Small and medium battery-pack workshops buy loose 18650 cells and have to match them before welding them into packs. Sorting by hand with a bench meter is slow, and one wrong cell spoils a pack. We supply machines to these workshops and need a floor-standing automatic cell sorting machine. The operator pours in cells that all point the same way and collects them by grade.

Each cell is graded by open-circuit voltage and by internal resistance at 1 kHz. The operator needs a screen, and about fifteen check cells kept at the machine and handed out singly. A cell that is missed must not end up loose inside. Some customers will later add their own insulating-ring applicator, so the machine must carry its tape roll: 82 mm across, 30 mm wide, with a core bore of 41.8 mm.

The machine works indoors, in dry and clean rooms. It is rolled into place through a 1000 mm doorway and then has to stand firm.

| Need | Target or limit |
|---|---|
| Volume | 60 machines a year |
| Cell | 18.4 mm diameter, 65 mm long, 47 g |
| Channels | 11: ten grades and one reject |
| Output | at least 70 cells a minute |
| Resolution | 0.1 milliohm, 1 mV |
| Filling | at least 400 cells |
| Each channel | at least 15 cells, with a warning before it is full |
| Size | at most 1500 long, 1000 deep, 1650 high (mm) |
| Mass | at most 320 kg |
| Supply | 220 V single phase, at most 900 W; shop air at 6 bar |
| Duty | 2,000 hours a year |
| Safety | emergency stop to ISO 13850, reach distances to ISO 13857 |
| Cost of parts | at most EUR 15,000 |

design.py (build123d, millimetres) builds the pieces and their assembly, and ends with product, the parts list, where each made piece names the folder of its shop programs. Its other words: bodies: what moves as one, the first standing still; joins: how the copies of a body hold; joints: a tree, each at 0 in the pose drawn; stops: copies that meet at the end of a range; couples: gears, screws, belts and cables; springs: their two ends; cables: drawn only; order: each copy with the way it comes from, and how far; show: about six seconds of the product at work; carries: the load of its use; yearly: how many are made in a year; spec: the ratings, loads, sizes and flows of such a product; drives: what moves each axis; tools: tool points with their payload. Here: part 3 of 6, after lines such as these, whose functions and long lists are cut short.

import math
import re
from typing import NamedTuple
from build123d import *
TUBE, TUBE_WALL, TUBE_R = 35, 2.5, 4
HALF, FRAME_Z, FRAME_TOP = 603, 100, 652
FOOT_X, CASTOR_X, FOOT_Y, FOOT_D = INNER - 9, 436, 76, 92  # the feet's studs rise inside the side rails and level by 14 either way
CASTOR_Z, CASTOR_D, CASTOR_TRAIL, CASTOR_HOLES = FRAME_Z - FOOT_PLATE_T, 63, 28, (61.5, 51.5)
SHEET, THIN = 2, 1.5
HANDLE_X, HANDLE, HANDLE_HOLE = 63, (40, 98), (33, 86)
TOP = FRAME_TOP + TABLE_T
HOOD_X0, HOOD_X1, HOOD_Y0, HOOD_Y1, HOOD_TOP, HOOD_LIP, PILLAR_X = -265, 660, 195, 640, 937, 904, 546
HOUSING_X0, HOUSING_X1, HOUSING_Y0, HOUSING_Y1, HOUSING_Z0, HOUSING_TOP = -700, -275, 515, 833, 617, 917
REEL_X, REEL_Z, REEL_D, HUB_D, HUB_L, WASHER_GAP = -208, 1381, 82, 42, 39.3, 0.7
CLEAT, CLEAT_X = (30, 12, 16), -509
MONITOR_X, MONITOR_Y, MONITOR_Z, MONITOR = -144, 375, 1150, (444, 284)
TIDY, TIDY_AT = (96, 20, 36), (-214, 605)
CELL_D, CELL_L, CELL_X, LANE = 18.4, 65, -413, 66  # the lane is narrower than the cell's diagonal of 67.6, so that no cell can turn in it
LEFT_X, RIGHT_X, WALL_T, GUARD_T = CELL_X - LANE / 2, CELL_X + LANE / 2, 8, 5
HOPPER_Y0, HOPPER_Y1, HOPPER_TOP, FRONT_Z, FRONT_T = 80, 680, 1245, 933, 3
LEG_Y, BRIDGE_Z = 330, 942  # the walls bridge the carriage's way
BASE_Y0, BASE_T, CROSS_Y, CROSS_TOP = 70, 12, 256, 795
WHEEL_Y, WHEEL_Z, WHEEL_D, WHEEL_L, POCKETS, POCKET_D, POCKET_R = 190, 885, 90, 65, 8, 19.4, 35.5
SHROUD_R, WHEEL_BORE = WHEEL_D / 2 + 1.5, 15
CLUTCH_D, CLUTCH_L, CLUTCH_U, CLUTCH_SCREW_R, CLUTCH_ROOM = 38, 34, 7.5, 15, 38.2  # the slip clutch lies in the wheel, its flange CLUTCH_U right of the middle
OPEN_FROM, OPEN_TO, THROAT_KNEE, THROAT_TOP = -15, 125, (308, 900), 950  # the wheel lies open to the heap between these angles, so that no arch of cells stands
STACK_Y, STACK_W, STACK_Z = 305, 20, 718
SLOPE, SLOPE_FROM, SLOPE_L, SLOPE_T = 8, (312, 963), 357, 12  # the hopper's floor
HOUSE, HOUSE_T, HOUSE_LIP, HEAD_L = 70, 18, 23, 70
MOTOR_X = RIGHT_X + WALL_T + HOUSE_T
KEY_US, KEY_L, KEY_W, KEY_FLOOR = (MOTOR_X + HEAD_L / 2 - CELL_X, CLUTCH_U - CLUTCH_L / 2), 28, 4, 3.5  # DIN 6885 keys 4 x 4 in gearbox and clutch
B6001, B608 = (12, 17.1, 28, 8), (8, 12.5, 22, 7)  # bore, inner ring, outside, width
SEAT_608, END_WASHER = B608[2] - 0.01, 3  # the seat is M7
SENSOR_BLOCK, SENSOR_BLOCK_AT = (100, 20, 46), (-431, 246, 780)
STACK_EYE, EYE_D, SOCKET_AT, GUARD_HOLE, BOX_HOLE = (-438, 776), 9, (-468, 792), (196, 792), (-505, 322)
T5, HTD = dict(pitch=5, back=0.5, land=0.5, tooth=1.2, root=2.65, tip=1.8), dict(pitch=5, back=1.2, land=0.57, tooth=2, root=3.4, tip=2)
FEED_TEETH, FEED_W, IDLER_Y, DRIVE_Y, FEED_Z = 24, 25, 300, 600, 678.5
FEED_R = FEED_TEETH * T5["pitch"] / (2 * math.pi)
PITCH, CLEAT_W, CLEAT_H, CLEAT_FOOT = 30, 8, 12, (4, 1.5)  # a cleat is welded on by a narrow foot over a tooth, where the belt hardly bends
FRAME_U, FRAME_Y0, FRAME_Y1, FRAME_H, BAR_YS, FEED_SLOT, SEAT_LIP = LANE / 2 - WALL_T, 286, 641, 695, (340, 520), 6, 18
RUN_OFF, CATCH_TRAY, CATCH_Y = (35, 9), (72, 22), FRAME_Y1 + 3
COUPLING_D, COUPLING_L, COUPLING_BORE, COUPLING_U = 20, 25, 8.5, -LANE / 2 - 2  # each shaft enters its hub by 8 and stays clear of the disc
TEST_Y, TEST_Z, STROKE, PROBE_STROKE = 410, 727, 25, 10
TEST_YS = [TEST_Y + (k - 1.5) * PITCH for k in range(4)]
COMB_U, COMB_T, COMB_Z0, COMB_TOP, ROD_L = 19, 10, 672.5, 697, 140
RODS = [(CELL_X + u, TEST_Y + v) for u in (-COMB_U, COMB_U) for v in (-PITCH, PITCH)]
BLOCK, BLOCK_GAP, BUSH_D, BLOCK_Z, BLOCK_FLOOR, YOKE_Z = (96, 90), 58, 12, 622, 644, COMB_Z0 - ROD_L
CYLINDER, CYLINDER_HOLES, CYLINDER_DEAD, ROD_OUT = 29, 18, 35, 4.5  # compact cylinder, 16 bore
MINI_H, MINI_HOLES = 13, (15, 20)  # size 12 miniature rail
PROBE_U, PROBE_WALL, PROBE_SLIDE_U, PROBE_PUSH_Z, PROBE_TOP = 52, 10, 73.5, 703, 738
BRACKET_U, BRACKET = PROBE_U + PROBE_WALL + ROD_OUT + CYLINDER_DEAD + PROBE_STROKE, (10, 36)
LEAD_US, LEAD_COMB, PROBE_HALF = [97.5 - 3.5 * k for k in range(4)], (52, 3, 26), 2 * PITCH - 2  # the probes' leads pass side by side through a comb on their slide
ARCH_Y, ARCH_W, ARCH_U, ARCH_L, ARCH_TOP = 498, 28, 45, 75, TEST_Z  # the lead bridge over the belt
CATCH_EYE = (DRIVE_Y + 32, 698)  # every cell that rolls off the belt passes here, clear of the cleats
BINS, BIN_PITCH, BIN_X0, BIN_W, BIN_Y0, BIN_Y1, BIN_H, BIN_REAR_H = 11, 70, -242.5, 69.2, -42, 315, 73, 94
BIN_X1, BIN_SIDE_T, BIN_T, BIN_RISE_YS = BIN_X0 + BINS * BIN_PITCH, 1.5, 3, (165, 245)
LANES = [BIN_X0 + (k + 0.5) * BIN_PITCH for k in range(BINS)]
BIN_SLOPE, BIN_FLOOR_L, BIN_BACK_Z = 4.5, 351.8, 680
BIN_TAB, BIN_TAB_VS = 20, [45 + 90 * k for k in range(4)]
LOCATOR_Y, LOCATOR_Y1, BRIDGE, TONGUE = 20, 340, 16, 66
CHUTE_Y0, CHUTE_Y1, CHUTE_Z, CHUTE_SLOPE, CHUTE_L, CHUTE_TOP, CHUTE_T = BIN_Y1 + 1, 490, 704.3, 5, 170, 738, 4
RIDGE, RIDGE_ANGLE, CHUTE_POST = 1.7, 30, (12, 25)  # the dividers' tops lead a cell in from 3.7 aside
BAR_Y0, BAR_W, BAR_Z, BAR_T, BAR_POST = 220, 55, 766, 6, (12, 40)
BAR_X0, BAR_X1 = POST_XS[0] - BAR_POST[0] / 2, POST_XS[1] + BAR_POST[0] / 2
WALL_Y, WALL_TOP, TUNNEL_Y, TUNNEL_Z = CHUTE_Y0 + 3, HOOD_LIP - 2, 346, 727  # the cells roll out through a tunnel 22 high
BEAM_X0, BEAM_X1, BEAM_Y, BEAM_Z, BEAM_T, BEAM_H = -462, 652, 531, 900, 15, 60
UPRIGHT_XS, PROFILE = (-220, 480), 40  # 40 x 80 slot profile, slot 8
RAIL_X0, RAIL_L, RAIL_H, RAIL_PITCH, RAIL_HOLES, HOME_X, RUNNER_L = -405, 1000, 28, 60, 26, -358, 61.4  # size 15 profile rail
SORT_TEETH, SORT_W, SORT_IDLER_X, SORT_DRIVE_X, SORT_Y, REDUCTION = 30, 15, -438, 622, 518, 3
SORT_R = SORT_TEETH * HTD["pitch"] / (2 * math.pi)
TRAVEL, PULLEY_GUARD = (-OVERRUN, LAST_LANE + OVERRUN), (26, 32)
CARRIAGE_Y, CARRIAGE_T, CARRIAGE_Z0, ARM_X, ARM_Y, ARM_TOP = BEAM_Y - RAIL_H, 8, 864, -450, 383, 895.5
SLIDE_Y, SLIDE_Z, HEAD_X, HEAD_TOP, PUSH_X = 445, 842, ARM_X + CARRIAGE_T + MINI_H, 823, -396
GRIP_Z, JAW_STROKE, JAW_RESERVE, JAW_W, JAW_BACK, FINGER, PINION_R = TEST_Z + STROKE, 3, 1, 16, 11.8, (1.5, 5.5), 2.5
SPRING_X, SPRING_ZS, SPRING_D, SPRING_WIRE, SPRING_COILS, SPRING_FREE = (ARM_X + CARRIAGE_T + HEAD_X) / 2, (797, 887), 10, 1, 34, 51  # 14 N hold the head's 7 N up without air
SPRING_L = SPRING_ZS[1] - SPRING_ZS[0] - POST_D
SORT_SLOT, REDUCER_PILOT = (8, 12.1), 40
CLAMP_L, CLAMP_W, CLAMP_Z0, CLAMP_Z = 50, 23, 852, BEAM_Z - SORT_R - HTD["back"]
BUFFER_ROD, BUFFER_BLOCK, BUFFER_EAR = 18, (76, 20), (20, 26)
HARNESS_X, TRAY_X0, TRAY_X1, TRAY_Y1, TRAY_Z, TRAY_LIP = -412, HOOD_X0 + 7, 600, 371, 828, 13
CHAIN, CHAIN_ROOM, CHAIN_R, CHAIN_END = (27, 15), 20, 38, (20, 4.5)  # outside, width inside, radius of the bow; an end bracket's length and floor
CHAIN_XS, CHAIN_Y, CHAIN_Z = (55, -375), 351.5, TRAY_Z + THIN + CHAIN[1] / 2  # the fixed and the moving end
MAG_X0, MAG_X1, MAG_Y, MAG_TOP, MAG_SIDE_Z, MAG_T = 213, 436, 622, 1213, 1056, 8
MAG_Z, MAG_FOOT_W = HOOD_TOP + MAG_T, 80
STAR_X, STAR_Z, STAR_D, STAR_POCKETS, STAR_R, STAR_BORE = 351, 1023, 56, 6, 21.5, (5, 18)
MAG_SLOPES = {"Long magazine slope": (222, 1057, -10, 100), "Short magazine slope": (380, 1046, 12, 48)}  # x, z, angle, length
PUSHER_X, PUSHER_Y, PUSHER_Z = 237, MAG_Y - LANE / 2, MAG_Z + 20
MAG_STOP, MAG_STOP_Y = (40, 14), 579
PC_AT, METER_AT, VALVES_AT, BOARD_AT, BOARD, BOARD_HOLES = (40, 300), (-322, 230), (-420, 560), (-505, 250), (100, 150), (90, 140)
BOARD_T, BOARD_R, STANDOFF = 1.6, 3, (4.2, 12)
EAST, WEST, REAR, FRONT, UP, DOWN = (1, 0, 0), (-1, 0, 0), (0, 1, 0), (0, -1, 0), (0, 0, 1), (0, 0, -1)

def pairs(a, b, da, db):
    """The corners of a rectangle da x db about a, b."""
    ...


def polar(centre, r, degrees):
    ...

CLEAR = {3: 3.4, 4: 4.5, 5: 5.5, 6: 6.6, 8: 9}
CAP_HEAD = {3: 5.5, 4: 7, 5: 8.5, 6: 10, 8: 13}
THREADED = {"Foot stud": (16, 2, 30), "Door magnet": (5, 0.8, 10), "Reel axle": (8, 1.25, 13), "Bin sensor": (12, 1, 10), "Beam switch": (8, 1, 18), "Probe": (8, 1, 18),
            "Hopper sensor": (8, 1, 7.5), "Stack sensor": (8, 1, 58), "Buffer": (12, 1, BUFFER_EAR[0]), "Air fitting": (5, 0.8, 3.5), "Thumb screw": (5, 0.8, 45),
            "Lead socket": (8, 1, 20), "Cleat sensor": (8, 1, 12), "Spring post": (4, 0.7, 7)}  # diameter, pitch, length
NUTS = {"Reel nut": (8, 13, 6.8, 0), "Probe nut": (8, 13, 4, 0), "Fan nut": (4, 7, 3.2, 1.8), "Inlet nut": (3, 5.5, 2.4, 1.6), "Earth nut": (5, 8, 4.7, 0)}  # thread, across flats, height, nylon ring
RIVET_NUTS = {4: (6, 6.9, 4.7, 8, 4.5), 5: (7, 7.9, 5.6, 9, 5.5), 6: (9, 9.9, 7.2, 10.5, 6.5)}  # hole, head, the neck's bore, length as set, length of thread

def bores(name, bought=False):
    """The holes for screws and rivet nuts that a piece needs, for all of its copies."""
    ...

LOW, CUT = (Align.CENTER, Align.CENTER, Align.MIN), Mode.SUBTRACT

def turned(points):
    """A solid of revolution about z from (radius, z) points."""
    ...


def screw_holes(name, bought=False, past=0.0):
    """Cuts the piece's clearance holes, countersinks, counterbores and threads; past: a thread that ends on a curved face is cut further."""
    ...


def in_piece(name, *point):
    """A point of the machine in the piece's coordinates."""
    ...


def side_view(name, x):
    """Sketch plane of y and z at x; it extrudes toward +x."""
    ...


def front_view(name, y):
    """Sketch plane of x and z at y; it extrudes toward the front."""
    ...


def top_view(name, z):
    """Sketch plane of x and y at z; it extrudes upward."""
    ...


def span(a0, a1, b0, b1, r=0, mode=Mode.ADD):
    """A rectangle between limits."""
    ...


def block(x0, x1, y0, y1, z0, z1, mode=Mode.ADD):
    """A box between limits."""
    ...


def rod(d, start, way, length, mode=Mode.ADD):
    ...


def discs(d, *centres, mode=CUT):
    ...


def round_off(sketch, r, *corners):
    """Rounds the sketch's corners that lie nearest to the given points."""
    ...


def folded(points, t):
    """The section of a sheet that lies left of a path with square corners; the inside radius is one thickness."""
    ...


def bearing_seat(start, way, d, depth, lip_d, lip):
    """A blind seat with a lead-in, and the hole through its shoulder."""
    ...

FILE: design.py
def bar(name, *limits):
    """A length of flat bar between limits in its own coordinates, with its screw holes."""
    with BuildPart() as piece:
        block(*limits)
        screw_holes(name)
    return piece.part


def make_box_cleat():
    return bar("Box cleat", -CLEAT[0] / 2, CLEAT[0] / 2, -CLEAT[1] / 2, CLEAT[1] / 2, 0, CLEAT[2])


def make_lead_clamp():  # holds the leads of keyboard and mouse
    with BuildPart() as clamp:
        with BuildSketch(Plane.XZ) as outline:
            span(-TIDY[0] / 2, TIDY[0] / 2, 0, TIDY[2])
            with Locations((22, 0)):
                RectangleRounded(36, 10, 4, mode=CUT)
        extrude(amount=TIDY[1] / 2, both=True)
        screw_holes("Lead clamp")
    return clamp.part


# ---------------------------------------------------------------- hopper and wave wheel

WHEEL_AT = (WHEEL_Y, WHEEL_Z)
HOPPER = [(HOPPER_Y0, TOP), (LEG_Y, TOP), (LEG_Y, BRIDGE_Z), (HOPPER_Y1, BRIDGE_Z), (HOPPER_Y1, HOPPER_TOP), (HOPPER_Y0, HOPPER_TOP)]


def hopper_outline(sketch):
    Polygon(*HOPPER, align=None)
    round_off(sketch, 6, (LEG_Y, BRIDGE_Z))
    with Locations((IDLER_Y, TOP)):  # a key reaches the idler's clamp screws here
        SlotOverall(56, 20, rotation=90, mode=CUT)


def make_hopper_wall():
    with BuildPart() as wall:
        with BuildSketch(side_view("Hopper wall", RIGHT_X)) as outline:
            hopper_outline(outline)
            discs(18, WHEEL_AT)
        extrude(amount=WALL_T)
        screw_holes("Hopper wall")
    return wall.part


def make_hopper_guard():
    with BuildPart() as guard:
        with BuildSketch(side_view("Hopper guard", LEFT_X - GUARD_T)) as outline:
            hopper_outline(outline)
            with Locations(SENSOR_BLOCK_AT[1:]):
                RectangleRounded(SENSOR_BLOCK[1] + 4, SENSOR_BLOCK[2] + 4, 3, mode=CUT)
            discs(14, GUARD_HOLE)  # the stack sensor's lead
        extrude(amount=GUARD_T)
        screw_holes("Hopper guard")
    return guard.part


def make_hopper_front():
    with BuildPart() as front:
        with BuildSketch(front_view("Hopper front", HOPPER_Y0)):
            span(LEFT_X - 2, RIGHT_X + WALL_T, FRONT_Z, HOPPER_TOP, 1)
        extrude(amount=FRONT_T)
        screw_holes("Hopper front")
    return front.part


def make_hopper_base():
    return bar("Hopper base", -LANE / 2, LANE / 2, 0, CROSS_Y - BASE_Y0, 0, BASE_T)


def make_front_spacer():
    return bar("Front spacer", -LANE / 2, LANE / 2, 0, 20, 0, HOPPER_TOP - FRONT_Z)


def make_rear_spacer():
    return bar("Rear spacer", -LANE / 2, LANE / 2, -12, 0, -255, 0)


def make_hopper_floor():
    return bar("Hopper floor", -LANE / 2, LANE / 2, 0, SLOPE_L, -SLOPE_T, 0)


def make_stack_plate():  # lets only the lowest cell of the stack pass
    return bar("Stack plate", -LANE / 2, LANE / 2, 0, WALL_T, 0, 118)


def make_cross_plate():
    with BuildPart() as plate:
        block(-LANE / 2, LANE / 2, 0, WALL_T, 0, CROSS_TOP - TOP)
        rod(EYE_D, in_piece("Cross plate", STACK_EYE[0], CROSS_Y, STACK_EYE[1]), REAR, WALL_T, CUT)
        screw_holes("Cross plate")
    return plate.part


def make_sensor_block():
    return bar("Sensor block", *[s * size / 2 for size in SENSOR_BLOCK for s in (-1, 1)])


def make_wheel_guard():  # keeps the cells in the wheel's pockets on their way down
    top, bottom = polar(WHEEL_AT, SHROUD_R, OPEN_TO), polar(WHEEL_AT, SHROUD_R, 233)
    with BuildPart() as guard:
        with BuildSketch(side_view("Wheel guard", LEFT_X)) as outline:
            Polygon((90, 846), (bottom[0], 846), bottom, WHEEL_AT, top, (102, 940), (102, FRONT_Z), (90, 903), align=None)
            discs(2 * SHROUD_R, WHEEL_AT)
            round_off(outline, 10, (102, FRONT_Z))
            round_off(outline, 3, top)  # a cell that is not in its pocket meets no edge
        extrude(amount=LANE)
        screw_holes("Wheel guard")
    return guard.part


def make_throat():  # the hopper's funnel above, the roof of the ramp below
    back = STACK_Y + STACK_W / 2 + WALL_T
    with BuildPart() as throat:
        with BuildSketch(side_view("Throat", LEFT_X)) as outline:
            Polygon(WHEEL_AT, polar(WHEEL_AT, SHROUD_R, -42), (back, 837), (back, THROAT_TOP), (back - WALL_T, THROAT_TOP), THROAT_KNEE, polar(WHEEL_AT, SHROUD_R, OPEN_FROM), align=None)
            discs(2 * SHROUD_R, WHEEL_AT)
            round_off(outline, 12, THROAT_KNEE)
        extrude(amount=LANE)
        screw_holes("Throat")
    return throat.part


RAMP_WALL, RAMP_LEG = STACK_Y - STACK_W / 2, CROSS_Y + WALL_T


def make_ramp():  # the cells roll down it in single file and drop into the stack
    wall, leg = RAMP_WALL, RAMP_LEG
    with BuildPart() as ramp:
        with BuildSketch(side_view("Ramp", LEFT_X)) as outline:
            Polygon((150, 845), (150, 826), (225, 805), (leg, 805), (leg, 713), (wall, 713), (wall, 820), (WHEEL_Y, WHEEL_Z - SHROUD_R), (WHEEL_Y, 845), align=None)
            discs(2 * SHROUD_R, WHEEL_AT)
            round_off(outline, 9, (leg, 805), (wall, 820))
        extrude(amount=LANE)
        rod(EYE_D, in_piece("Ramp", STACK_EYE[0], leg, STACK_EYE[1]), REAR, wall - leg, CUT)
        screw_holes("Ramp")
    return ramp.part


def pocket_wheel(name, d, pockets, pocket_r, z0, *seats):
    """seats: diameter and depth of each step of its bore."""
    with BuildPart() as wheel:
        with BuildSketch(Plane.XY.offset(z0)) as outline:
            Circle(d / 2)
            with PolarLocations(pocket_r + 10, pockets):
                SlotCenterToCenter(20, POCKET_D, mode=CUT)
            fillet([v for v in outline.vertices() if abs(math.hypot(v.X, v.Y) - d / 2) < 0.01], 1.5)
        extrude(amount=WHEEL_L)
        for bore, depth in seats:
            rod(bore, (0, 0, z0), UP, depth, CUT)
        screw_holes(name, past=1)
    return wheel.part


def make_wave_wheel():  # it rides on the shaft and is driven through the slip clutch alone
    return pocket_wheel("Wave wheel", WHEEL_D, POCKETS, POCKET_R, -WHEEL_L / 2, (WHEEL_BORE, WHEEL_L), (CLUTCH_ROOM, WHEEL_L / 2 + CLUTCH_U))


BEARING_U = MOTOR_X - 2 * B6001[3] - CELL_X
SHAFT_START, SHAFT_END = CLUTCH_U - CLUTCH_L + 0.5, MOTOR_X + HEAD_L - 1 - CELL_X
WHEEL_SHAFT = [(0, SHAFT_START), (5.5, SHAFT_START), (6, SHAFT_START + 0.5), (6, CLUTCH_U), (7.48, CLUTCH_U),
               (7.48, BEARING_U), (6, BEARING_U), (6, SHAFT_END - 0.5), (5.5, SHAFT_END), (0, SHAFT_END)]


def make_wheel_shaft():
    with BuildPart() as shaft:
        with BuildSketch(Plane.XZ):
            Polygon(*WHEEL_SHAFT, align=None)
        revolve()
        with BuildSketch(Plane.YZ.offset(KEY_FLOOR)):
            with Locations([(0, u) for u in KEY_US]):
                SlotOverall(KEY_L, KEY_W, rotation=90)
        extrude(amount=4, mode=CUT)
        screw_holes("Wheel shaft")
    return shaft.part


def make_bearing_housing():
    with BuildPart() as housing:
        with BuildSketch(Plane.YZ):
            RectangleRounded(HOUSE, HOUSE, 4)
        extrude(amount=-HOUSE_T)
        bearing_seat((0, 0, 0), WEST, B6001[2], 2 * B6001[3], HOUSE_LIP, HOUSE_T - 2 * B6001[3])
        screw_holes("Bearing housing")
    return housing.part


# ---------------------------------------------------------------- feed belt, lift and probes

def belt_frame(name, s):
    x = CELL_X + s * FRAME_U
    with BuildPart() as frame:
        with BuildSketch(side_view(name, x)) as outline:
            Polygon((FRAME_Y0, TOP), (FRAME_Y1, TOP), (FRAME_Y1, FRAME_H - RUN_OFF[1]), (FRAME_Y1 - RUN_OFF[0], FRAME_H), (FRAME_Y0, FRAME_H), align=None)
            if s < 0:  # the lug for the stepper's lowest screw
                span(DRIVE_Y - 10, DRIVE_Y + 10, TOP - 25, TOP)
                round_off(outline, 3.5, (DRIVE_Y - 10, TOP), (DRIVE_Y + 10, TOP))
            with Locations((IDLER_Y, FEED_Z)):  # the idler slides to tighten the belt
                SlotCenterToCenter(FEED_SLOT, CLEAR[5], mode=CUT)
        extrude(amount=s * WALL_T)
        bearing_seat((0, 0, 0), (s, 0, 0), SEAT_608, B608[3], SEAT_LIP, WALL_T - B608[3])
        screw_holes(name)
    return frame.part


def make_left_belt_frame():
    return belt_frame("Left belt frame", -1)


def make_right_belt_frame():
    return belt_frame("Right belt frame", 1)


def make_belt_bar():
    return bar("Belt bar", -FRAME_U, FRAME_U, -8, 8, -5, 5)


def make_belt_bed():
    return bar("Belt bed", -FEED_W / 2, FEED_W / 2, -105, 145, 0, 12)


def make_cell_guide():
    return bar("Cell guide", 0, 6, -76, 76, 0, 30)


def idler_outline(r, width, flange_r):
    """The outside of a flanged roller, from one face to the other."""
    half = width / 2
    return [(flange_r, -half - 1.5), (flange_r, -half), (r, -half), (r, half), (flange_r, half), (flange_r, half + 1.5)]


SEAT_R = SEAT_608 / 2
IDLER_SEAT = [(SEAT_R + 0.5, 15), (SEAT_R, 14.5), (SEAT_R, 8), (SEAT_LIP / 2, 8)]
FEED_IDLER = [*idler_outline(FEED_R - T5["land"] - T5["tooth"], FEED_W + 2, 21), *IDLER_SEAT, *[(r, -z) for r, z in IDLER_SEAT[::-1]]]
FEED_AXLE = [(0, -FRAME_U), (3.7, -FRAME_U), (4, 0.3 - FRAME_U), (4, -8), (5.5, -8), (5.5, 8), (4, 8), (4, FRAME_U - 0.3), (3.7, FRAME_U), (0, FRAME_U)]
FEED_ENDS = (COUPLING_U - 8, LANE / 2 - 1)
FEED_SHAFT = [(0, FEED_ENDS[0]), (3.5, FEED_ENDS[0]), (4, FEED_ENDS[0] + 0.5), (4, -FRAME_U), (4.99, -FRAME_U), (4.99, FRAME_U), (4, FRAME_U), (4, FEED_ENDS[1] - 0.5), (3.5, FEED_ENDS[1]), (0, FEED_ENDS[1])]
FEED_FLAT = (4.5, 14, 23)  # from the axis, from, to


def round_piece(name, profile, past=0.0):
    with BuildPart() as piece:
        with BuildSketch(Plane.XZ):
            Polygon(*profile, align=None)
        revolve()
        if bores(name):
            screw_holes(name, past=past)
    return piece.part


def make_feed_idler():
    return round_piece("Feed idler", FEED_IDLER)


def make_feed_idler_axle():
    return round_piece("Feed idler axle", FEED_AXLE)


def make_feed_shaft():
    with BuildPart() as shaft:
        add(round_piece("Feed shaft", FEED_SHAFT))
        block(FEED_FLAT[0], 6, -6, 6, *FEED_FLAT[1:], CUT)  # flat for the pulley's set screw
    return shaft.part


def make_catch_tray():
    half, height, length, relief = CATCH_TRAY[0] / 2, CATCH_TRAY[1], HOUSING_Y1 - CATCH_Y, 2 * THIN + 0.5
    with BuildPart() as tray:
        with BuildSketch(Plane.XZ.offset(-relief)):
            add(folded([(-half, height), (-half, 0), (half, 0), (half, height)], THIN))
        extrude(amount=2 * relief - length)
        with BuildSketch(Plane.YZ):
            add(folded([(0, height), (0, 0), (length, 0), (length, height)], THIN))
        extrude(amount=half - relief, both=True)
        with BuildSketch(Plane.XZ.offset(-length)):
            with Locations((0, 13)):
                SlotOverall(30, 10)
        extrude(amount=THIN, mode=CUT)
    return tray.part


def make_lift_block():
    with BuildPart() as guide:
        with BuildSketch():
            RectangleRounded(*BLOCK, 4)
        extrude(amount=FRAME_TOP - BLOCK_Z)
        block(-BLOCK_GAP / 2, BLOCK_GAP / 2, -BLOCK[1] / 2, BLOCK[1] / 2, BLOCK_FLOOR - BLOCK_Z, FRAME_TOP - BLOCK_Z, CUT)  # the belt's cleats pass here
        for x, y in RODS:
            bearing_seat((x - CELL_X, y - TEST_Y, BLOCK_FLOOR - BLOCK_Z), DOWN, BUSH_D, BLOCK_FLOOR - BLOCK_Z - 1, BUSH_D, 1)
        screw_holes("Lift block")
    return guide.part


def make_lift_yoke():
    with BuildPart() as yoke:
        with BuildSketch():
            RectangleRounded(2 * COMB_U + 16, 2 * PITCH + 16, 6)
        extrude(amount=-8)
        screw_holes("Lift yoke")
    return yoke.part


def make_lift_comb():  # its square notches centre the cells on the probes' axis
    root = TEST_Z - STROKE - CELL_D / 2 * math.sqrt(2)
    with BuildPart() as comb:
        with BuildSketch(side_view("Lift comb", CELL_X - COMB_U - COMB_T / 2)) as outline:
            span(TEST_Y - 2 * PITCH, TEST_Y + 2 * PITCH, COMB_Z0, COMB_TOP)
            for y in TEST_YS:
                Polygon((y, root), (y + 12, root + 12), (y - 12, root + 12), align=None, mode=CUT)
            round_off(outline, 3.5, *[(y, root) for y in TEST_YS])
        extrude(amount=COMB_T)
        screw_holes("Lift comb")
    return comb.part


PROBE_SEAT, PROBE_FOOT, LEAD_SEAT = 8.2, (34, 5), 3


def make_probe_block():
    height = PROBE_TOP - TOP - MINI_H
    with BuildPart() as holder:
        with BuildSketch(Plane.XZ):
            Polygon((0, 0), (PROBE_FOOT[0], 0), PROBE_FOOT, (PROBE_WALL, PROBE_FOOT[1]), (PROBE_WALL, height), (0, height), align=None)
        extrude(amount=PROBE_HALF, both=True)
        for y in TEST_YS:
            rod(PROBE_SEAT, (0, y - TEST_Y, TEST_Z - TOP - MINI_H), EAST, PROBE_WALL, CUT)
        screw_holes("Probe block")
    return holder.part


def make_probe_bracket():
    return bar("Probe bracket", 0, BRACKET[0], -BRACKET[1] / 2, BRACKET[1] / 2, 0, PROBE_PUSH_Z + 16 - TOP)


def make_lead_comb():  # it moves with the slide and takes the leads' pull off the probes' tails
    length, t, height = LEAD_COMB
    with BuildPart() as comb:
        with BuildSketch(Plane.XZ):
            span(0, length, -height, 0, 2)
            with Locations((sum(LEAD_US) / 4 - PROBE_U, TEST_Z - PROBE_TOP)):
                SlotCenterToCenter(LEAD_US[0] - LEAD_US[-1], LEAD_SEAT, mode=CUT)
        extrude(amount=t / 2, both=True)
        screw_holes("Lead comb")
    return comb.part


def make_tray_post():  # its sensor sees each cell that rolls off the belt into the catch tray
    return bar("Tray post", 0, WALL_T, -ARCH_W / 2, ARCH_W / 2, 0, CATCH_EYE[1] + 12 - TOP)


def make_lead_bridge():  # carries the lead block over the cells, and the cleat sensor beside them
    outer, top = ARCH_U + WALL_T, ARCH_TOP - TOP
    with BuildPart() as bridge:
        with BuildSketch(Plane.XZ) as outline:
            Polygon((ARCH_U, 0), (outer, 0), (outer, top), (outer - ARCH_L, top), (outer - ARCH_L, top - WALL_T), (ARCH_U, top - WALL_T), align=None)
            round_off(outline, 6.5, (ARCH_U, top - WALL_T))
        extrude(amount=ARCH_W / 2, both=True)
        screw_holes("Lead bridge")
    return bridge.part


# ---------------------------------------------------------------- sorting axis

def profile_section():
    """Outline and voids of the 40 x 80 profile with slots of 8."""
    half = PROFILE / 2
    slot = [(-4.1, 0), (-4.1, 4), (-10, 4), (-10, 6.5), (-4.5, 12), (4.5, 12), (10, 6.5), (10, 4), (4.1, 4), (4.1, 0)]
    lower = [(-PROFILE + 2, -half), *[(x + u, v - half) for x in (-half, half) for u, v in slot], (PROFILE - 2, -half), (PROFILE, 2 - half),
             *[(PROFILE - v, u) for u, v in slot], (PROFILE, half - 2)]
    void = [(-7, -16.5), (7, -16.5), (7, -11), (12, -6), (12, 6), (7, 11), (7, 16.5), (-7, 16.5), (-7, 11), (-12, 6), (-12, -6), (-7, -11)]
    return lower + [(-x, -y) for x, y in lower], [void]


UPRIGHT_L = BEAM_Z + BEAM_H / 2 - TOP


def make_upright():
    outline, voids = profile_section()
    with BuildPart() as upright:
        with BuildSketch():
            Polygon(*outline, align=None)
            Polygon(*voids[0], align=None, mode=CUT)
        extrude(amount=UPRIGHT_L)
        screw_holes("Upright")
    return upright.part


def make_beam():
    with BuildPart() as beam:
        with BuildSketch(front_view("Beam", BEAM_Y + BEAM_T)):
            span(BEAM_X0, BEAM_X1, BEAM_Z - BEAM_H / 2, BEAM_Z + BEAM_H / 2)
            discs(REDUCER_PILOT, (SORT_DRIVE_X, BEAM_Z))
            with Locations((SORT_IDLER_X, BEAM_Z)):  # the idler slides to tighten the belt
                SlotCenterToCenter(*SORT_SLOT, mode=CUT)
        extrude(amount=BEAM_T)
        screw_holes("Beam")
    return beam.part


def make_buffer_block():  # hangs under the beam; the ear holds a shock absorber, the base the switches
    half, ear = BUFFER_BLOCK[0] / 2, BUFFER_BLOCK[0] / 2 - BUFFER_EAR[0]
    with BuildPart() as holder:
        with BuildSketch() as outline:
            Polygon((-half, 0), (ear, 0), (ear, -BUFFER_EAR[1]), (half, -BUFFER_EAR[1]), (half, BEAM_T), (-half, BEAM_T), align=None)
            round_off(outline, 5.5, (ear, 0))
        extrude(amount=BUFFER_BLOCK[1] / 2, both=True)
        screw_holes("Buffer block")
    return holder.part


SORT_IDLER = [(SEAT_R, -9.5), (SEAT_R + 0.5, -10), *idler_outline(SORT_R - HTD["land"] - HTD["tooth"], SORT_W + 2, 25.5), (9, 10), (9, 4), (SEAT_R, 4)]
SORT_AXLE = [(0, -14.5), (5.5, -14.5), (6, -14), (6, 0), (9, 0), (9, 2), (6, 2), (6, 3), (4, 3), (4, 16.2), (3.7, 16.5), (0, 16.5)]


def make_sort_idler():
    return round_piece("Sort idler", SORT_IDLER)


def make_sort_idler_axle():
    return round_piece("Sort idler axle", SORT_AXLE, past=1)


def make_pulley_guard():
    (left, depth), end, half, relief = PULLEY_GUARD, BEAM_X1 + THIN - SORT_DRIVE_X, BEAM_H / 2, 2 * THIN + 0.5
    with BuildPart() as guard:
        with BuildSketch(Plane.YZ.offset(-left)):
            add(folded([(depth - 1, half), (0, half), (0, -half), (depth - 1, -half)], THIN))
        extrude(amount=left + end - relief)
        with BuildSketch():
            add(folded([(-left, 0), (end, 0), (end, depth + BEAM_T)], THIN))
        extrude(amount=half - relief, both=True)
        screw_holes("Pulley guard")
    return guard.part


def make_carriage_plate():
    with BuildPart() as plate:
        with BuildSketch(front_view("Carriage plate", CARRIAGE_Y)):
            span(ARM_X - 2, HOME_X + 27, CARRIAGE_Z0, BEAM_Z + 22, 3)
        extrude(amount=CARRIAGE_T)
        screw_holes("Carriage plate")
    return plate.part


def make_clamp_block():
    return bar("Clamp block", -CLAMP_L / 2, CLAMP_L / 2, 0, CLAMP_W, CLAMP_Z0 - CLAMP_Z, 0)


COMB_LAND, COMB_GROOVE = (7, 1.6), (3.6, 4)  # where the belt's edge lies, and its back's room; width and depth of a groove
COMB_XS, COMB_YS = [HTD["pitch"] * (k - 4.5) for k in range(10)], (7.8, 26)


def make_clamp_comb():  # its teeth hold both ends of the belt down on the clamp block
    with BuildPart() as comb:
        block(-CLAMP_L / 2, CLAMP_L / 2, 0, CLAMP_W, 0, 7.5)
        block(-CLAMP_L / 2, CLAMP_L / 2, COMB_LAND[0], CLAMP_W, 0, COMB_LAND[1], CUT)
        with BuildSketch():
            with Locations([(x, sum(COMB_YS) / 2) for x in COMB_XS]):
                SlotCenterToCenter(COMB_YS[1] - COMB_YS[0], COMB_GROOVE[0], rotation=90)
        extrude(amount=COMB_GROOVE[1], mode=CUT)
        screw_holes("Clamp comb")
    return comb.part


def make_carriage_arm():
    back = CARRIAGE_Y - CARRIAGE_T
    with BuildPart() as arm:
        with BuildSketch(side_view("Carriage arm", ARM_X)):
            Polygon((ARM_Y, ARM_TOP), (ARM_Y, 872), (SLIDE_Y - 14, 780), (SLIDE_Y + 14, 780), (back, CARRIAGE_Z0), (back, ARM_TOP), align=None)
        extrude(amount=CARRIAGE_T)
        screw_holes("Carriage arm")
    return arm.part


def make_carriage_top():
    with BuildPart() as plate:
        with BuildSketch(top_view("Carriage top", ARM_TOP)):
            span(ARM_X, PUSH_X + 16, ARM_Y, CARRIAGE_Y - CARRIAGE_T, 2)
        extrude(amount=CARRIAGE_T)
        screw_holes("Carriage top")
    return plate.part


def make_harness_arm():  # carries the energy chain's moving end; its cable ties are left off
    with BuildPart() as arm:
        with BuildSketch(top_view("Harness arm", ARM_TOP + CARRIAGE_T)):
            span(HARNESS_X - 20, CHAIN_XS[1] + 3, CHAIN_Y - CHAIN[0] / 2, ARM_Y + 13.5, 3)
        extrude(amount=SHEET)
        screw_holes("Harness arm")
    return arm.part


def make_head_plate():
    y0, y1, tab = TEST_Y - 2 * PITCH + 2, TEST_Y + 2 * PITCH - 2, SLIDE_Y - 17
    with BuildPart() as plate:
        with BuildSketch(side_view("Head plate", HEAD_X)) as outline:
            Polygon((y0, GRIP_Z + 31), (y1, GRIP_Z + 31), (y1, SLIDE_Z + 15), (tab, SLIDE_Z + 15), (tab, HEAD_TOP), (y0, HEAD_TOP), align=None)
            fillet(outline.vertices(), 3.5)
        extrude(amount=CARRIAGE_T)
        screw_holes("Head plate")
    return plate.part


def make_head_lug():
    return bar("Head lug", HEAD_X - PUSH_X, 8, -12.5, 12.5, 0, CARRIAGE_T)


def make_head_spring():  # its hooks hang on the two spring posts
    return ring(SPRING_D - 2 * SPRING_WIRE, SPRING_D, SPRING_L)


def make_jaw():  # a V of 140 degrees; its ledge bears on the finger's tip
    lean = math.tan(math.radians(20))
    root = CELL_D / 2 / math.cos(math.radians(20))
    with BuildPart() as jaw:
        with BuildSketch(Plane.YZ) as outline:
            Polygon((root - 5 * lean, -5), (JAW_BACK - 2, -6), (JAW_BACK, -3), (JAW_BACK, 23), (FINGER[1], 23), (FINGER[1], 12), (2, 12), (2, 10), (root - 8 * lean, 8), (root, 0), align=None)
            round_off(outline, 2.2, (root, 0), (FINGER[1], 12), (root - 8 * lean, 8))
        extrude(amount=JAW_W / 2, both=True)
        screw_holes("Jaw")
    return jaw.part


# ---------------------------------------------------------------- bins, chute and sensor bar

def make_bin_side():
    length, hook, low, high = (y - BIN_Y0 for y in (BIN_Y1, LOCATOR_Y, *BIN_RISE_YS))
    with BuildPart() as side:
        with BuildSketch(Plane.YZ):
            with BuildLine():
                Polyline((low, BIN_H), (0, BIN_H), (0, 0), (length, 0), (length, BIN_REAR_H), (high, BIN_REAR_H))
                TangentArc((low, BIN_H), (high, BIN_REAR_H), tangent=(1, 0))
            make_face()
            span(hook - 3, hook + BRIDGE + 0.5, 0, THIN + 0.5, mode=CUT)
            Polygon((length - BRIDGE - 4, 0), (length, 0), (length, THIN + 0.5), (length - BRIDGE, THIN + 0.5), align=None, mode=CUT)
            with Locations(Location((BIN_T, BIN_T), BIN_SLOPE)):
                with Locations([(v, -BIN_T / 2) for v in BIN_TAB_VS]):
                    Rectangle(BIN_TAB + 0.2, BIN_T + 0.2, mode=CUT)
        extrude(amount=BIN_SIDE_T / 2, both=True)
    return side.part


def make_bin_front():
    with BuildPart() as front:
        with BuildSketch(Plane.XZ):
            span(BIN_SIDE_T - BIN_W / 2, BIN_W / 2 - BIN_SIDE_T, 0, BIN_H)
            with Locations((0, BIN_H - 14)):
                SlotOverall(36, 12, mode=CUT)
        extrude(amount=-BIN_T)
    return front.part


def make_bin_floor():
    with BuildPart() as floor:
        with BuildSketch():
            span(BIN_SIDE_T - BIN_W / 2, BIN_W / 2 - BIN_SIDE_T, 0, BIN_FLOOR_L)
            with Locations([(0, v) for v in BIN_TAB_VS]):
                Rectangle(BIN_W, BIN_TAB)
        extrude(amount=BIN_T / 2, both=True)
    return floor.part


def make_bin_back():
    with BuildPart() as back:
        with BuildSketch(Plane.XZ):
            span(BIN_SIDE_T - BIN_W / 2, BIN_W / 2 - BIN_SIDE_T, 0, CHUTE_Z - 1 - BIN_BACK_Z)
        extrude(amount=BIN_T)
    return back.part


def make_bin_locator():
    with BuildPart() as locator:
        with BuildSketch(top_view("Bin locator", TOP)):
            span(LANES[0] - TONGUE / 2, LANES[-1] + TONGUE / 2, LOCATOR_Y, LOCATOR_Y1)
            with Locations((LANES[BINS // 2], (LOCATOR_Y + BIN_Y1) / 2)):
                with GridLocations(BIN_PITCH, 1, BINS - 1, 1):
                    Rectangle(BIN_PITCH - TONGUE, BIN_Y1 - LOCATOR_Y - 2 * BRIDGE, mode=CUT)
                with GridLocations(BIN_PITCH, 1, BINS, 1):
                    RectangleRounded(TONGUE - 24, BIN_Y1 - LOCATOR_Y - 70, 6, mode=CUT)
            with Locations((LANES[BINS // 2], LOCATOR_Y1)):
                with GridLocations(BIN_PITCH, 1, BINS + 1, 1):
                    Rectangle(CHUTE_T + 0.2, 2 * (LOCATOR_Y1 - CHUTE_Y0), mode=CUT)
        extrude(amount=THIN)
        screw_holes("Bin locator")
    return locator.part


def make_bin_guide():
    with BuildPart() as guide:
        with BuildSketch(Plane.XZ):
            add(folded([(-19, 0), (0, 0), (0, 36)], THIN))
        extrude(amount=115, both=True)
        screw_holes("Bin guide")
    return guide.part


LAP, ROUTED_R = 90, 1.6

RIDGE_Y, RIDGE_H = TUNNEL_Y + 2, RIDGE / math.tan(math.radians(RIDGE_ANGLE))


def make_chute_floor():
    half, root = (BIN_X1 - BIN_X0 + CHUTE_T) / 2, LAP - ROUTED_R
    with BuildPart() as floor:
        with BuildSketch() as outline:
            span(-half, half, 0, CHUTE_L)
            with Locations((0, CHUTE_L)):
                with GridLocations(BIN_PITCH, 1, BINS + 1, 1):
                    Rectangle(CHUTE_T + 0.2, 2 * (CHUTE_L - root), mode=CUT)
            fillet([v for v in outline.vertices() if abs(v.Y - root) < 0.01 and abs(v.X) < half - 1], ROUTED_R)
        extrude(amount=-CHUTE_T)
    return floor.part


def make_chute_divider():
    length, top, step, half = CHUTE_Y1 - CHUTE_Y0, CHUTE_TOP - TOP, (RIDGE_Y - CHUTE_Y0, TUNNEL_Z - TOP), CHUTE_T / 2
    slot = Location((0, CHUTE_Z - TOP), CHUTE_SLOPE)
    with BuildPart() as divider:
        with BuildSketch(Plane.YZ) as outline:
            Polygon((0, 0), (length, 0), (length, top), (step[0], top), step, (0, step[1]), align=None)
            with Locations(slot):
                span(-5, LAP + ROUTED_R, -CHUTE_T, 0.2, mode=CUT)
            round_off(outline, ROUTED_R, step, *[tuple((slot * Pos(LAP + ROUTED_R, v)).position)[:2] for v in (-CHUTE_T, 0.2)])
        extrude(amount=half, both=True)
        with BuildSketch(Plane.XZ):  # the ridge
            for s in (-1, 1):
                Polygon(*[(s * half, top - RIDGE_H), (s * half, top), (s * (half - RIDGE), top)][::s], align=None)
        extrude(amount=-length, mode=CUT)
        screw_holes("Chute divider")
    return divider.part


def make_chute_post():  # holds the chute, the bulkhead and the harness tray
    return bar("Chute post", -CHUTE_POST[0] / 2, CHUTE_POST[0] / 2, -CHUTE_POST[1] / 2, CHUTE_POST[1] / 2, 0, TRAY_Z - TOP)


def make_bar_post():
    return bar("Bar post", -BAR_POST[0] / 2, BAR_POST[0] / 2, -BAR_POST[1] / 2, BAR_POST[1] / 2, 0, BAR_Z - TOP)


def make_sensor_bar():
    return bar("Sensor bar", 0, BAR_X1 - BAR_X0, 0, BAR_W, 0, BAR_T)


# ---------------------------------------------------------------- magazine

def make_magazine_foot():
    return bar("Magazine foot", 0, MAG_X1 - MAG_X0, -MAG_FOOT_W, 0, 0, MAG_T)


def make_magazine_back():
    with BuildPart() as back:
        with BuildSketch(front_view("Magazine back", MAG_Y + MAG_T)):
            span(MAG_X0, MAG_X1, HOOD_TOP, MAG_TOP, 1)
            discs(22.4, (STAR_X, STAR_Z))  # NEMA 17 pilot
            discs(10, *[(PUSHER_X + u, PUSHER_Z) for u in (6, CYLINDER_DEAD + STROKE - 6)], (PUSHER_X + 30, PUSHER_Z + 26))  # the pusher's hoses and lead
        extrude(amount=MAG_T)
        screw_holes("Magazine back")
    return back.part


def make_magazine_side():
    return bar("Magazine side", -MAG_T / 2, MAG_T / 2, -LANE, 0, 0, MAG_TOP - MAG_SIDE_Z)


def make_long_magazine_slope():
    return bar("Long magazine slope", 0, MAG_SLOPES["Long magazine slope"][3], -LANE, 0, -MAG_T, 0)


def make_short_magazine_slope():
    return bar("Short magazine slope", 0, MAG_SLOPES["Short magazine slope"][3], -LANE, 0, -MAG_T, 0)


def make_magazine_stop():  # keeps the cells that are set out from rolling off
    return bar("Magazine stop", -MAG_T / 2, MAG_T / 2, -MAG_STOP[0] / 2, MAG_STOP[0] / 2, 0, MAG_STOP[1])


def make_star_wheel():
    return pocket_wheel("Star wheel", STAR_D, STAR_POCKETS, STAR_R, 0, STAR_BORE)


def make_star_guard():
    with BuildPart() as guard:
        with BuildSketch(Plane.XZ):
            span(8, 38, -35, 8)
            Circle(STAR_R + POCKET_D / 2, mode=CUT)
        extrude(amount=LANE)
        screw_holes("Star guard")
    return guard.part


def make_pusher_bracket():
    return bar("Pusher bracket", -BRACKET[0], 0, -20, 20, 0, 38)


def make_pusher():  # it slides on the foot, which keeps it from turning
    return bar("Pusher", 0, 32, -25, 25, MAG_Z + 0.3 - PUSHER_Z, MAG_Z + 30.3 - PUSHER_Z)


def make_scanner_board():  # switches the meter's four wires to one test place after the other
    with BuildPart() as board:
        with BuildSketch():
            RectangleRounded(*BOARD, BOARD_R)
            discs(3.2, *pairs(0, 0, *BOARD_HOLES))
        extrude(amount=BOARD_T)
    return board.part


# ---------------------------------------------------------------- bought parts

def spun(profile):
    with BuildPart() as piece:
        with BuildSketch(Plane.XZ):
            Polygon(*profile, align=None)
        revolve()
    return piece.part


def ring(bore, d, length):
    return spun([(bore / 2, 0), (d / 2, 0), (d / 2, length), (bore / 2, length)])


def hexagon(af, z0, z1, mode=Mode.ADD):
    add(Solid.extrude(Face(Wire.make_polygon([(*polar((0, 0), af / math.sqrt(3), 60 * k), z0) for k in range(6)])), (0, 0, z1 - z0)), mode=mode)


def make_screw(name):
    kind, d, length = re.fullmatch(r"(.+) M(\d+)x(\d+)", name).groups()
    d, length = int(d), int(length)
    r, key = d / 2, {3: 2, 4: 2.5, 5: 3, 6: 4, 8: 5}[d]
    shank = [(0, -length), (0.78 * r, -length), (r, 0.12 * d - length)]
    with BuildPart() as screw:
        if kind == "Cap screw":
            head = CAP_HEAD[d] / 2
            add(turned([*shank, (r, 0), (head, 0), (head, 0.9 * d), (head - 0.1 * d, d), (0, d)]))
            hexagon(key + (1 if d > 4 else 0.5), 0.45 * d, d, CUT)
        elif kind == "Button screw":
            add(turned([*shank, (r, 0), (0.95 * d, 0), (0.95 * d, 0.08 * d), (0.86 * d, 0.22 * d), (0.4 * d, 0.55 * d), (0, 0.55 * d)]))
            hexagon(key, 0.2 * d, d, CUT)
        elif kind == "Flat screw":
            add(turned([*shank, (r, -0.62 * d), (1.12 * d, 0), (0, 0)]))
            hexagon(key, -0.45 * d, 0, CUT)
        else:
            add(turned([*shank, (r, 0), (0, 0)]))
            hexagon(key - 0.5, -0.55 * d, 0, CUT)
    return screw.part


def threaded(name, above, nut=None):
    """A part that is screwed in by the shank under z = 0; above: its outline from there up; nut: across flats and height of a hexagon."""
    d, _, length = THREADED[name]
    with BuildPart() as piece:
        add(turned([(0, -length), (d / 2, -length), (d / 2, 0), *above, (0, above[-1][1])]))
        if nut:
            hexagon(nut[0], 0, nut[1])
        if bores(name):
            screw_holes(name, bought=True)
    return piece.part


def make_foot_stud():  # its collar is captive in the pad
    return threaded("Foot stud", [(8, 44), (12, 44), (12, 58), (8, 58), (8, CASTOR_Z - 19), (10, CASTOR_Z - 19), (10, CASTOR_Z - 14)], (24, 13))


def make_foot_pad():
    r = FOOT_D / 2
    with BuildPart() as pad:
        with BuildSketch(Plane.XZ) as outline:
            Polygon((0, 0), (r, 0), (r, 9), (16, 22), (13, 26), (8, 26), (8, 19), (10, 19), (10, 14), (0, 14), align=None)
            round_off(outline, 5, (r, 9))
        revolve()
        for y in (-32, 32):  # holes for floor anchors
            rod(9, (0, y, 0), UP, 20, CUT)
    return pad.part


def make_castor_plate():
    with BuildPart() as plate:
        with BuildSketch():
            RectangleRounded(77, 67, 7)
        extrude(amount=-4)
        rod(48, (0, 0, 0), DOWN, 10)
        screw_holes("Castor plate", bought=True)
    return plate.part


def make_castor_fork():
    axle = (CASTOR_TRAIL, CASTOR_D / 2 - CASTOR_Z)
    with BuildPart() as fork:
        with BuildSketch(Plane.XZ) as leg:
            Polygon((-24, -10), (24, -10), (axle[0] + 13, axle[1] - 11), (axle[0] - 6, axle[1] - 14), (-24, -26), align=None)
            fillet(leg.vertices().sort_by(Axis.Y)[:3], 9)
        extrude(amount=17.5, both=True)
        block(-21.5, 60, -15, 15, -CASTOR_Z, -13, CUT)
        rod(8, (axle[0], -17.5, axle[1]), REAR, 35)
        for s in (-1, 1):
            rod(13, (axle[0], s * 17.5, axle[1]), (0, s, 0), 1.5)
    return fork.part


def make_castor_wheel():
    with BuildPart() as wheel:
        with Locations(Rot(90, 0, 0)):
            Cylinder(CASTOR_D / 2, 28)
        fillet(wheel.edges().filter_by(GeomType.CIRCLE), 4)
        rod(8.1, (0, -14, 0), REAR, 28, CUT)
    return wheel.part


def make_handle():
    w, h = HANDLE_HOLE[0] / 2 - 0.1, HANDLE_HOLE[1] / 2 - 0.1
    with BuildPart() as handle:
        with BuildSketch(Plane.XZ):
            RectangleRounded(*HANDLE, 1.5)
        extrude(amount=2)
        for s in (-1, 1):  # end caps
            block(-HANDLE[0] / 2, HANDLE[0] / 2, -3, -2, s * (HANDLE[1] / 2 - 9), s * (HANDLE[1] / 2 - 1))
        block(-w, w, 0, 15, -h, h)
        with BuildSketch(Plane.YZ):  # barbs
            for s in (-1, 1):
                Polygon((THIN, s * h), (THIN, s * (h + 0.6)), (7, s * h), align=None)
        extrude(amount=8, both=True)
        with BuildSketch():  # the grip, with its lip toward the door's free edge
            with Locations((0, 7)):
                RectangleRounded(2 * w - 3, 13, 5)
            span(1.5 - w, 5, -3, 7)
        extrude(amount=HANDLE[1] / 2 - 9, both=True, mode=CUT)
    return handle.part


def make_door_magnet():
    return threaded("Door magnet", [(4, 0), (4, 27), (8, 27), (8, TUBE - THIN)], (10, 27))


def grommet(d, t, wall):
    """For a hole of d in a plate of t; the lip that is pushed through is a cone."""
    r = d / 2
    return spun([(r - wall, -2), (r + wall, -2), (r + wall, 0), (r, 0), (r, t), (r + 0.8, t), (r - 0.5, t + 2), (r - wall, t + 2)])


def make_rivet_nut(d):  # as set; its knurl and the collar that folds out behind the sheet are left off
    hole, head, neck, length, thread = RIVET_NUTS[d]
    return spun([(neck / 2, 0), (head / 2, 0), (hole / 2, (hole - head) / 2), (hole / 2, -length), (d / 2, -length), (d / 2, thread - length), (neck / 2, thread - length)])


def make_nut(name):
    d, af, height, nylon = NUTS[name]
    with BuildPart() as nut:
        hexagon(af, 0, height)
        if nylon:
            rod(0.9 * af, (0, 0, height), UP, nylon)
        rod(d, (0, 0, 0), UP, height + nylon, CUT)
    return nut.part


def make_reel_axle():
    return threaded("Reel axle", [(5, 0), (5, HUB_L + WASHER_GAP), (8, HUB_L + WASHER_GAP), (8, HUB_L + WASHER_GAP + 7)])


def lamp_head(z, height, d):
    """Stem, tapered socket and lens of a signal lamp, from its hinge at height z."""
    r, neck = d / 2, z + 0.27 * height
    return turned([(0, z), (0.42 * r, z), (0.42 * r, neck), (0.66 * r, neck), (0.9 * r, z + 0.38 * height), (r, z + 0.48 * height), (r, z + 0.58 * height),
                   (r - 1, z + 0.58 * height), (r - 1, z + height - 4), (r - 5, z + height), (0, z + height)])


def make_hood_lamp():
    with BuildPart() as lamp:
        add(turned([(0, 0), (39, 0), (39, 6), (37, 8), (22, 8), (15, 16), (14, 34), (0, 34)]))
        rod(42, (0, -14, 49), REAR, 28)  # hinge
        add(lamp_head(49, 178, 48))
        screw_holes("Hood lamp", bought=True)
    return lamp.part


def make_mast_lamp():
    with BuildPart() as lamp:
        block(0, 4, -18, 18, -36, 30)
        block(4, 25, -10, 10, -14, 14)
        rod(38, (25, -12, 0), REAR, 24)  # hinge
        rod(10, (25, -12, 0), FRONT, 3)  # its screw
        with Locations((25, 0, 0)):
            add(lamp_head(0, 146, 44))
        screw_holes("Mast lamp", bought=True)
    return lamp.part


def make_stop_collar():  # for a panel hole of 22.3
    return spun([(0, -10), (11, -10), (11, 0), (15, 0), (15, 9), (12, 11), (12, 16), (14.5, 17), (14.5, 23), (6, 23), (6, 12), (0, 12)])


def make_stop_button():
    return spun([(0, 16), (6, 16), (6, 27), (16, 27), (16.5, 35), (14, 39), (0, 40.5)])


def make_reset_button():
    return spun([(0, -10.5), (11, -10.5), (11, 0), (14.5, 0), (14.5, 8), (11, 8), (11, 10), (0, 10.5)])


def make_contact_block():
    with BuildPart() as contacts:
        rod(29, (0, 0, 0), DOWN, 12)
        block(-18, 18, -14, 14, -42, -12)
        rod(22, (0, 0, 0), DOWN, 10, CUT)
    return contacts.part


def make_main_switch():
    with BuildPart() as switch:
        block(-30, 30, -24, 24, 0, 52)
        rod(6, (0, 0, 0), DOWN, 14)
        screw_holes("Main switch", bought=True)
    return switch.part


def make_main_switch_knob():
    with BuildPart() as knob:
        rod(36, (0, 0, -3), DOWN, 10)
        block(-5, 5, -22, 22, -26, -13)
        rod(6, (0, 0, 0), DOWN, 14, CUT)
        screw_holes("Main switch knob", bought=True)
    return knob.part


def make_monitor():
    w, h, z = *MONITOR, MONITOR_Z - HOOD_TOP
    with BuildPart() as monitor:
        with BuildSketch(Plane.XZ):
            with Locations((0, z)):
                RectangleRounded(w, h, 5)
        extrude(amount=-16)
        for y, inset in ((16, 8), (46, 70)):  # the back
            with BuildSketch(Plane.XZ.offset(-y)):
                with Locations((0, z)):
                    RectangleRounded(w - 2 * inset, h - 1.5 * inset, 20)
        loft()
        block(13 - w / 2, w / 2 - 13, 0, 2.5, z - h / 2 + 19, z + h / 2 - 13, CUT)  # the screen
        rod(9, (17 - w / 2, 0, z - h / 2 + 10), FRONT, 1)  # power key
        block(-142, -93, 30, 50, z - 68, z - 52)  # sockets for mains and video
        with BuildSketch():
            with Locations((8, 85)):
                RectangleRounded(232, 190, 60)
        extrude(amount=12, taper=30)
        with BuildSketch():
            with Locations((14, 56)):
                RectangleRounded(66, 30, 10)
        extrude(amount=z - 20)
    return monitor.part


def make_keyboard():
    key, tilt = 19, 3
    with BuildPart() as keyboard:
        with BuildSketch(Plane.YZ):
            Polygon((-72, 0), (72, 0), (72, 11 + 144 * math.tan(math.radians(tilt))), (-72, 11), align=None)
        extrude(amount=220, both=True)
        fillet(keyboard.edges().filter_by(Axis.Z), 8)
        with BuildSketch(Plane(Pos(-203, -72, 10.5) * Rot(tilt, 0, 0))):
            columns = [*range(15), 15.3, 16.3, 17.3, 18.5, 19.5, 20.5, 21.5]
            with Locations([(c * key, 24 + row * key) for c in columns for row in (0, 1, 2, 3, 4, 5.4) if row or not 3 <= c <= 9]):
                Rectangle(key - 4, key - 4)
            span(2.6 * key, 9.4 * key, 16.5, 31.5)  # space bar
        extrude(amount=5.5)
    return keyboard.part


def make_mouse_pad():
    with BuildPart() as pad:
        with BuildSketch():
            RectangleRounded(250, 240, 10)
        extrude(amount=2)
    return pad.part


def make_mouse():
    with BuildPart() as mouse:
        for z, w, length in ((0, 56, 104), (12, 58, 108), (26, 44, 78), (34, 14, 26)):
            with BuildSketch(Plane.XY.offset(z)):
                Ellipse(w / 2, length / 2)
        loft()
        rod(18, (-3, 28, 23), EAST, 6)  # wheel
    return mouse.part


def make_gear_motor():
    with BuildPart() as motor:
        with BuildSketch(Plane.YZ):  # right-angle head
            span(-32, 32, -33, 38, 6)
        extrude(amount=HEAD_L)
        block(8, HEAD_L - 8, -26, 26, -38, -32)
        with BuildSketch(Plane.XY.offset(-100)):  # spur stages
            with Locations((34, 0)):
                RectangleRounded(80, 80, 5)
        extrude(amount=63)
        for x, y in pairs(34, 0, 67, 70):
            rod(7, (x, y, -37), UP, 1.8)
        with Locations((34, 0, -100)):  # motor
            add(turned([(0, 0), (39, 0), (39, -12), (37.5, -12), (37.5, -82), (39, -82), (39, -96), (33, -102), (0, -102)]))
        block(22, 46, 30, 48, -160, -125)  # terminal box
        rod(17.2, (0, 0, 0), EAST, HEAD_L, CUT)
        rod(22, (HEAD_L, 0, 0), WEST, 1, CUT)
        rod(19, (0, 0, 0), EAST, 1, CUT)
        screw_holes("Gear motor", bought=True)
    return motor.part


def make_gear_motor_output():
    with BuildPart() as shaft:
        rod(17, (0, 0, 0), EAST, HEAD_L)
        rod(12.02, (0, 0, 0), EAST, HEAD_L, CUT)
        block(0, HEAD_L, 0, 7.7, -KEY_W / 2, KEY_W / 2, CUT)
    return shaft.part


def make_wheel_key():
    with BuildPart() as key:
        with BuildSketch(Plane.XZ.offset(-KEY_FLOOR)):
            SlotOverall(KEY_L, KEY_W)
        extrude(amount=-KEY_W)
    return key.part


def make_slip_clutch():  # hub, friction plates and flange are drawn as one
    start = CLUTCH_U - CLUTCH_L
    with BuildPart() as clutch:
        add(turned([(6.01, start), (15, start), (15, start + 8), (CLUTCH_D / 2, start + 8), (CLUTCH_D / 2, CLUTCH_U), (6.01, CLUTCH_U)]))
        block(0, 7.8, -KEY_W / 2, KEY_W / 2, start, CLUTCH_U, CUT)
        screw_holes("Slip clutch", bought=True)
    return clutch.part


def make_coupling():  # two hubs and the disc between them
    r, disc = COUPLING_D / 2, (COUPLING_BORE, COUPLING_L - COUPLING_BORE)
    return spun([(4, 0), (r, 0), (r, disc[0]), (r - 0.5, disc[0]), (r - 0.5, disc[1]), (r, disc[1]), (r, COUPLING_L), (4, COUPLING_L), (4, disc[1]), (0, disc[1]), (0, disc[0]), (4, disc[0])])


def inner_ring(size):
    return ring(size[0], size[1], size[3])


def outer_ring(size):
    return ring(size[1] + 0.4, size[2], size[3])


def belt_point(s, h, r, centres):
    """The point s along a belt's pitch line, clockwise from the top of its first wheel, and h outside it."""
    half = centres + math.pi * r
    turn, s = divmod(s % (2 * half), half)
    x, y = (s, r + h) if s < centres else polar((centres, 0), r + h, 90 - math.degrees((s - centres) / r))
    return (centres - x, -y) if turn else (x, y)


def timing_belt(form, teeth, centres, width, phase, cleats=False):
    """phase: where the first tooth lies, in pitches."""
    pitch, r = form["pitch"], teeth * form["pitch"] / (2 * math.pi)
    count = round(2 * centres / pitch) + teeth
    tooth = [(-form["root"] / 2, 0), (-form["tip"] / 2, form["tooth"]), (form["tip"] / 2, form["tooth"]), (form["root"] / 2, 0)]
    with BuildPart() as belt:
        with BuildSketch():
            with Locations((centres / 2, 0)):
                SlotCenterToCenter(centres, 2 * (r + form["back"]))
            for s in range(-10, count * pitch - 10, PITCH) if cleats else []:
                foot, tip = (Vector(belt_point(s, h, r, centres)) for h in (0, 1))
                with Locations(Location(foot, math.degrees(math.atan2((tip - foot).Y, (tip - foot).X)))):
                    span(0, form["back"] + CLEAT_H, -CLEAT_FOOT[0] / 2, CLEAT_FOOT[0] / 2)
                    span(form["back"] + CLEAT_FOOT[1], form["back"] + CLEAT_H, -CLEAT_W / 2, CLEAT_W / 2)
            Polygon(*[belt_point((k + phase) * pitch + u, -form["land"] - v, r, centres) for k in range(count) for u, v in tooth], align=None, mode=CUT)
        extrude(amount=width / 2, both=True)
    return belt.part


def make_feed_belt():
    return timing_belt(T5, FEED_TEETH, DRIVE_Y - IDLER_Y, FEED_W, 0, cleats=True)


def make_sort_belt():
    return timing_belt(HTD, SORT_TEETH, SORT_DRIVE_X - SORT_IDLER_X, SORT_W, 0.5)


def timing_pulley(name, form, teeth, width, flange_d, hub_d, hub, bore, phase, key=0):
    """hub: its length, toward +z or -z."""
    r, half = teeth * form["pitch"] / (2 * math.pi) - form["land"] - 0.08, width / 2 + 1
    with BuildPart() as pulley:
        with BuildSketch():
            Circle(r)
            with PolarLocations(r, teeth, start_angle=90 + phase * 360 / teeth):
                Polygon((1, form["root"] / 2 + 0.4), (-form["tooth"] - 0.2, form["tip"] / 2 + 0.2), (-form["tooth"] - 0.2, -form["tip"] / 2 - 0.2), (1, -form["root"] / 2 - 0.4), align=None, mode=CUT)
        extrude(amount=half, both=True)
        for s in (-1, 1):
            rod(flange_d, (0, 0, s * half), (0, 0, s), 1.5)
        rod(hub_d, (0, 0, 0), UP if hub > 0 else DOWN, half + 1.5 + abs(hub))
        Cylinder(bore / 2, 100, mode=CUT)
        if key:
            block(0, bore / 2 + 2.3, -key / 2, key / 2, -50, 50, CUT)
        else:
            screw_holes(name, bought=True, past=0.6)
    return pulley.part


def make_feed_pulley():
    return timing_pulley("Feed pulley", T5, FEED_TEETH, FEED_W, 42, 23, 8, 10, 0)


def make_sort_pulley():
    return timing_pulley("Sort pulley", HTD, SORT_TEETH, SORT_W, 51, 30, -13, 14, 0.5, key=5)
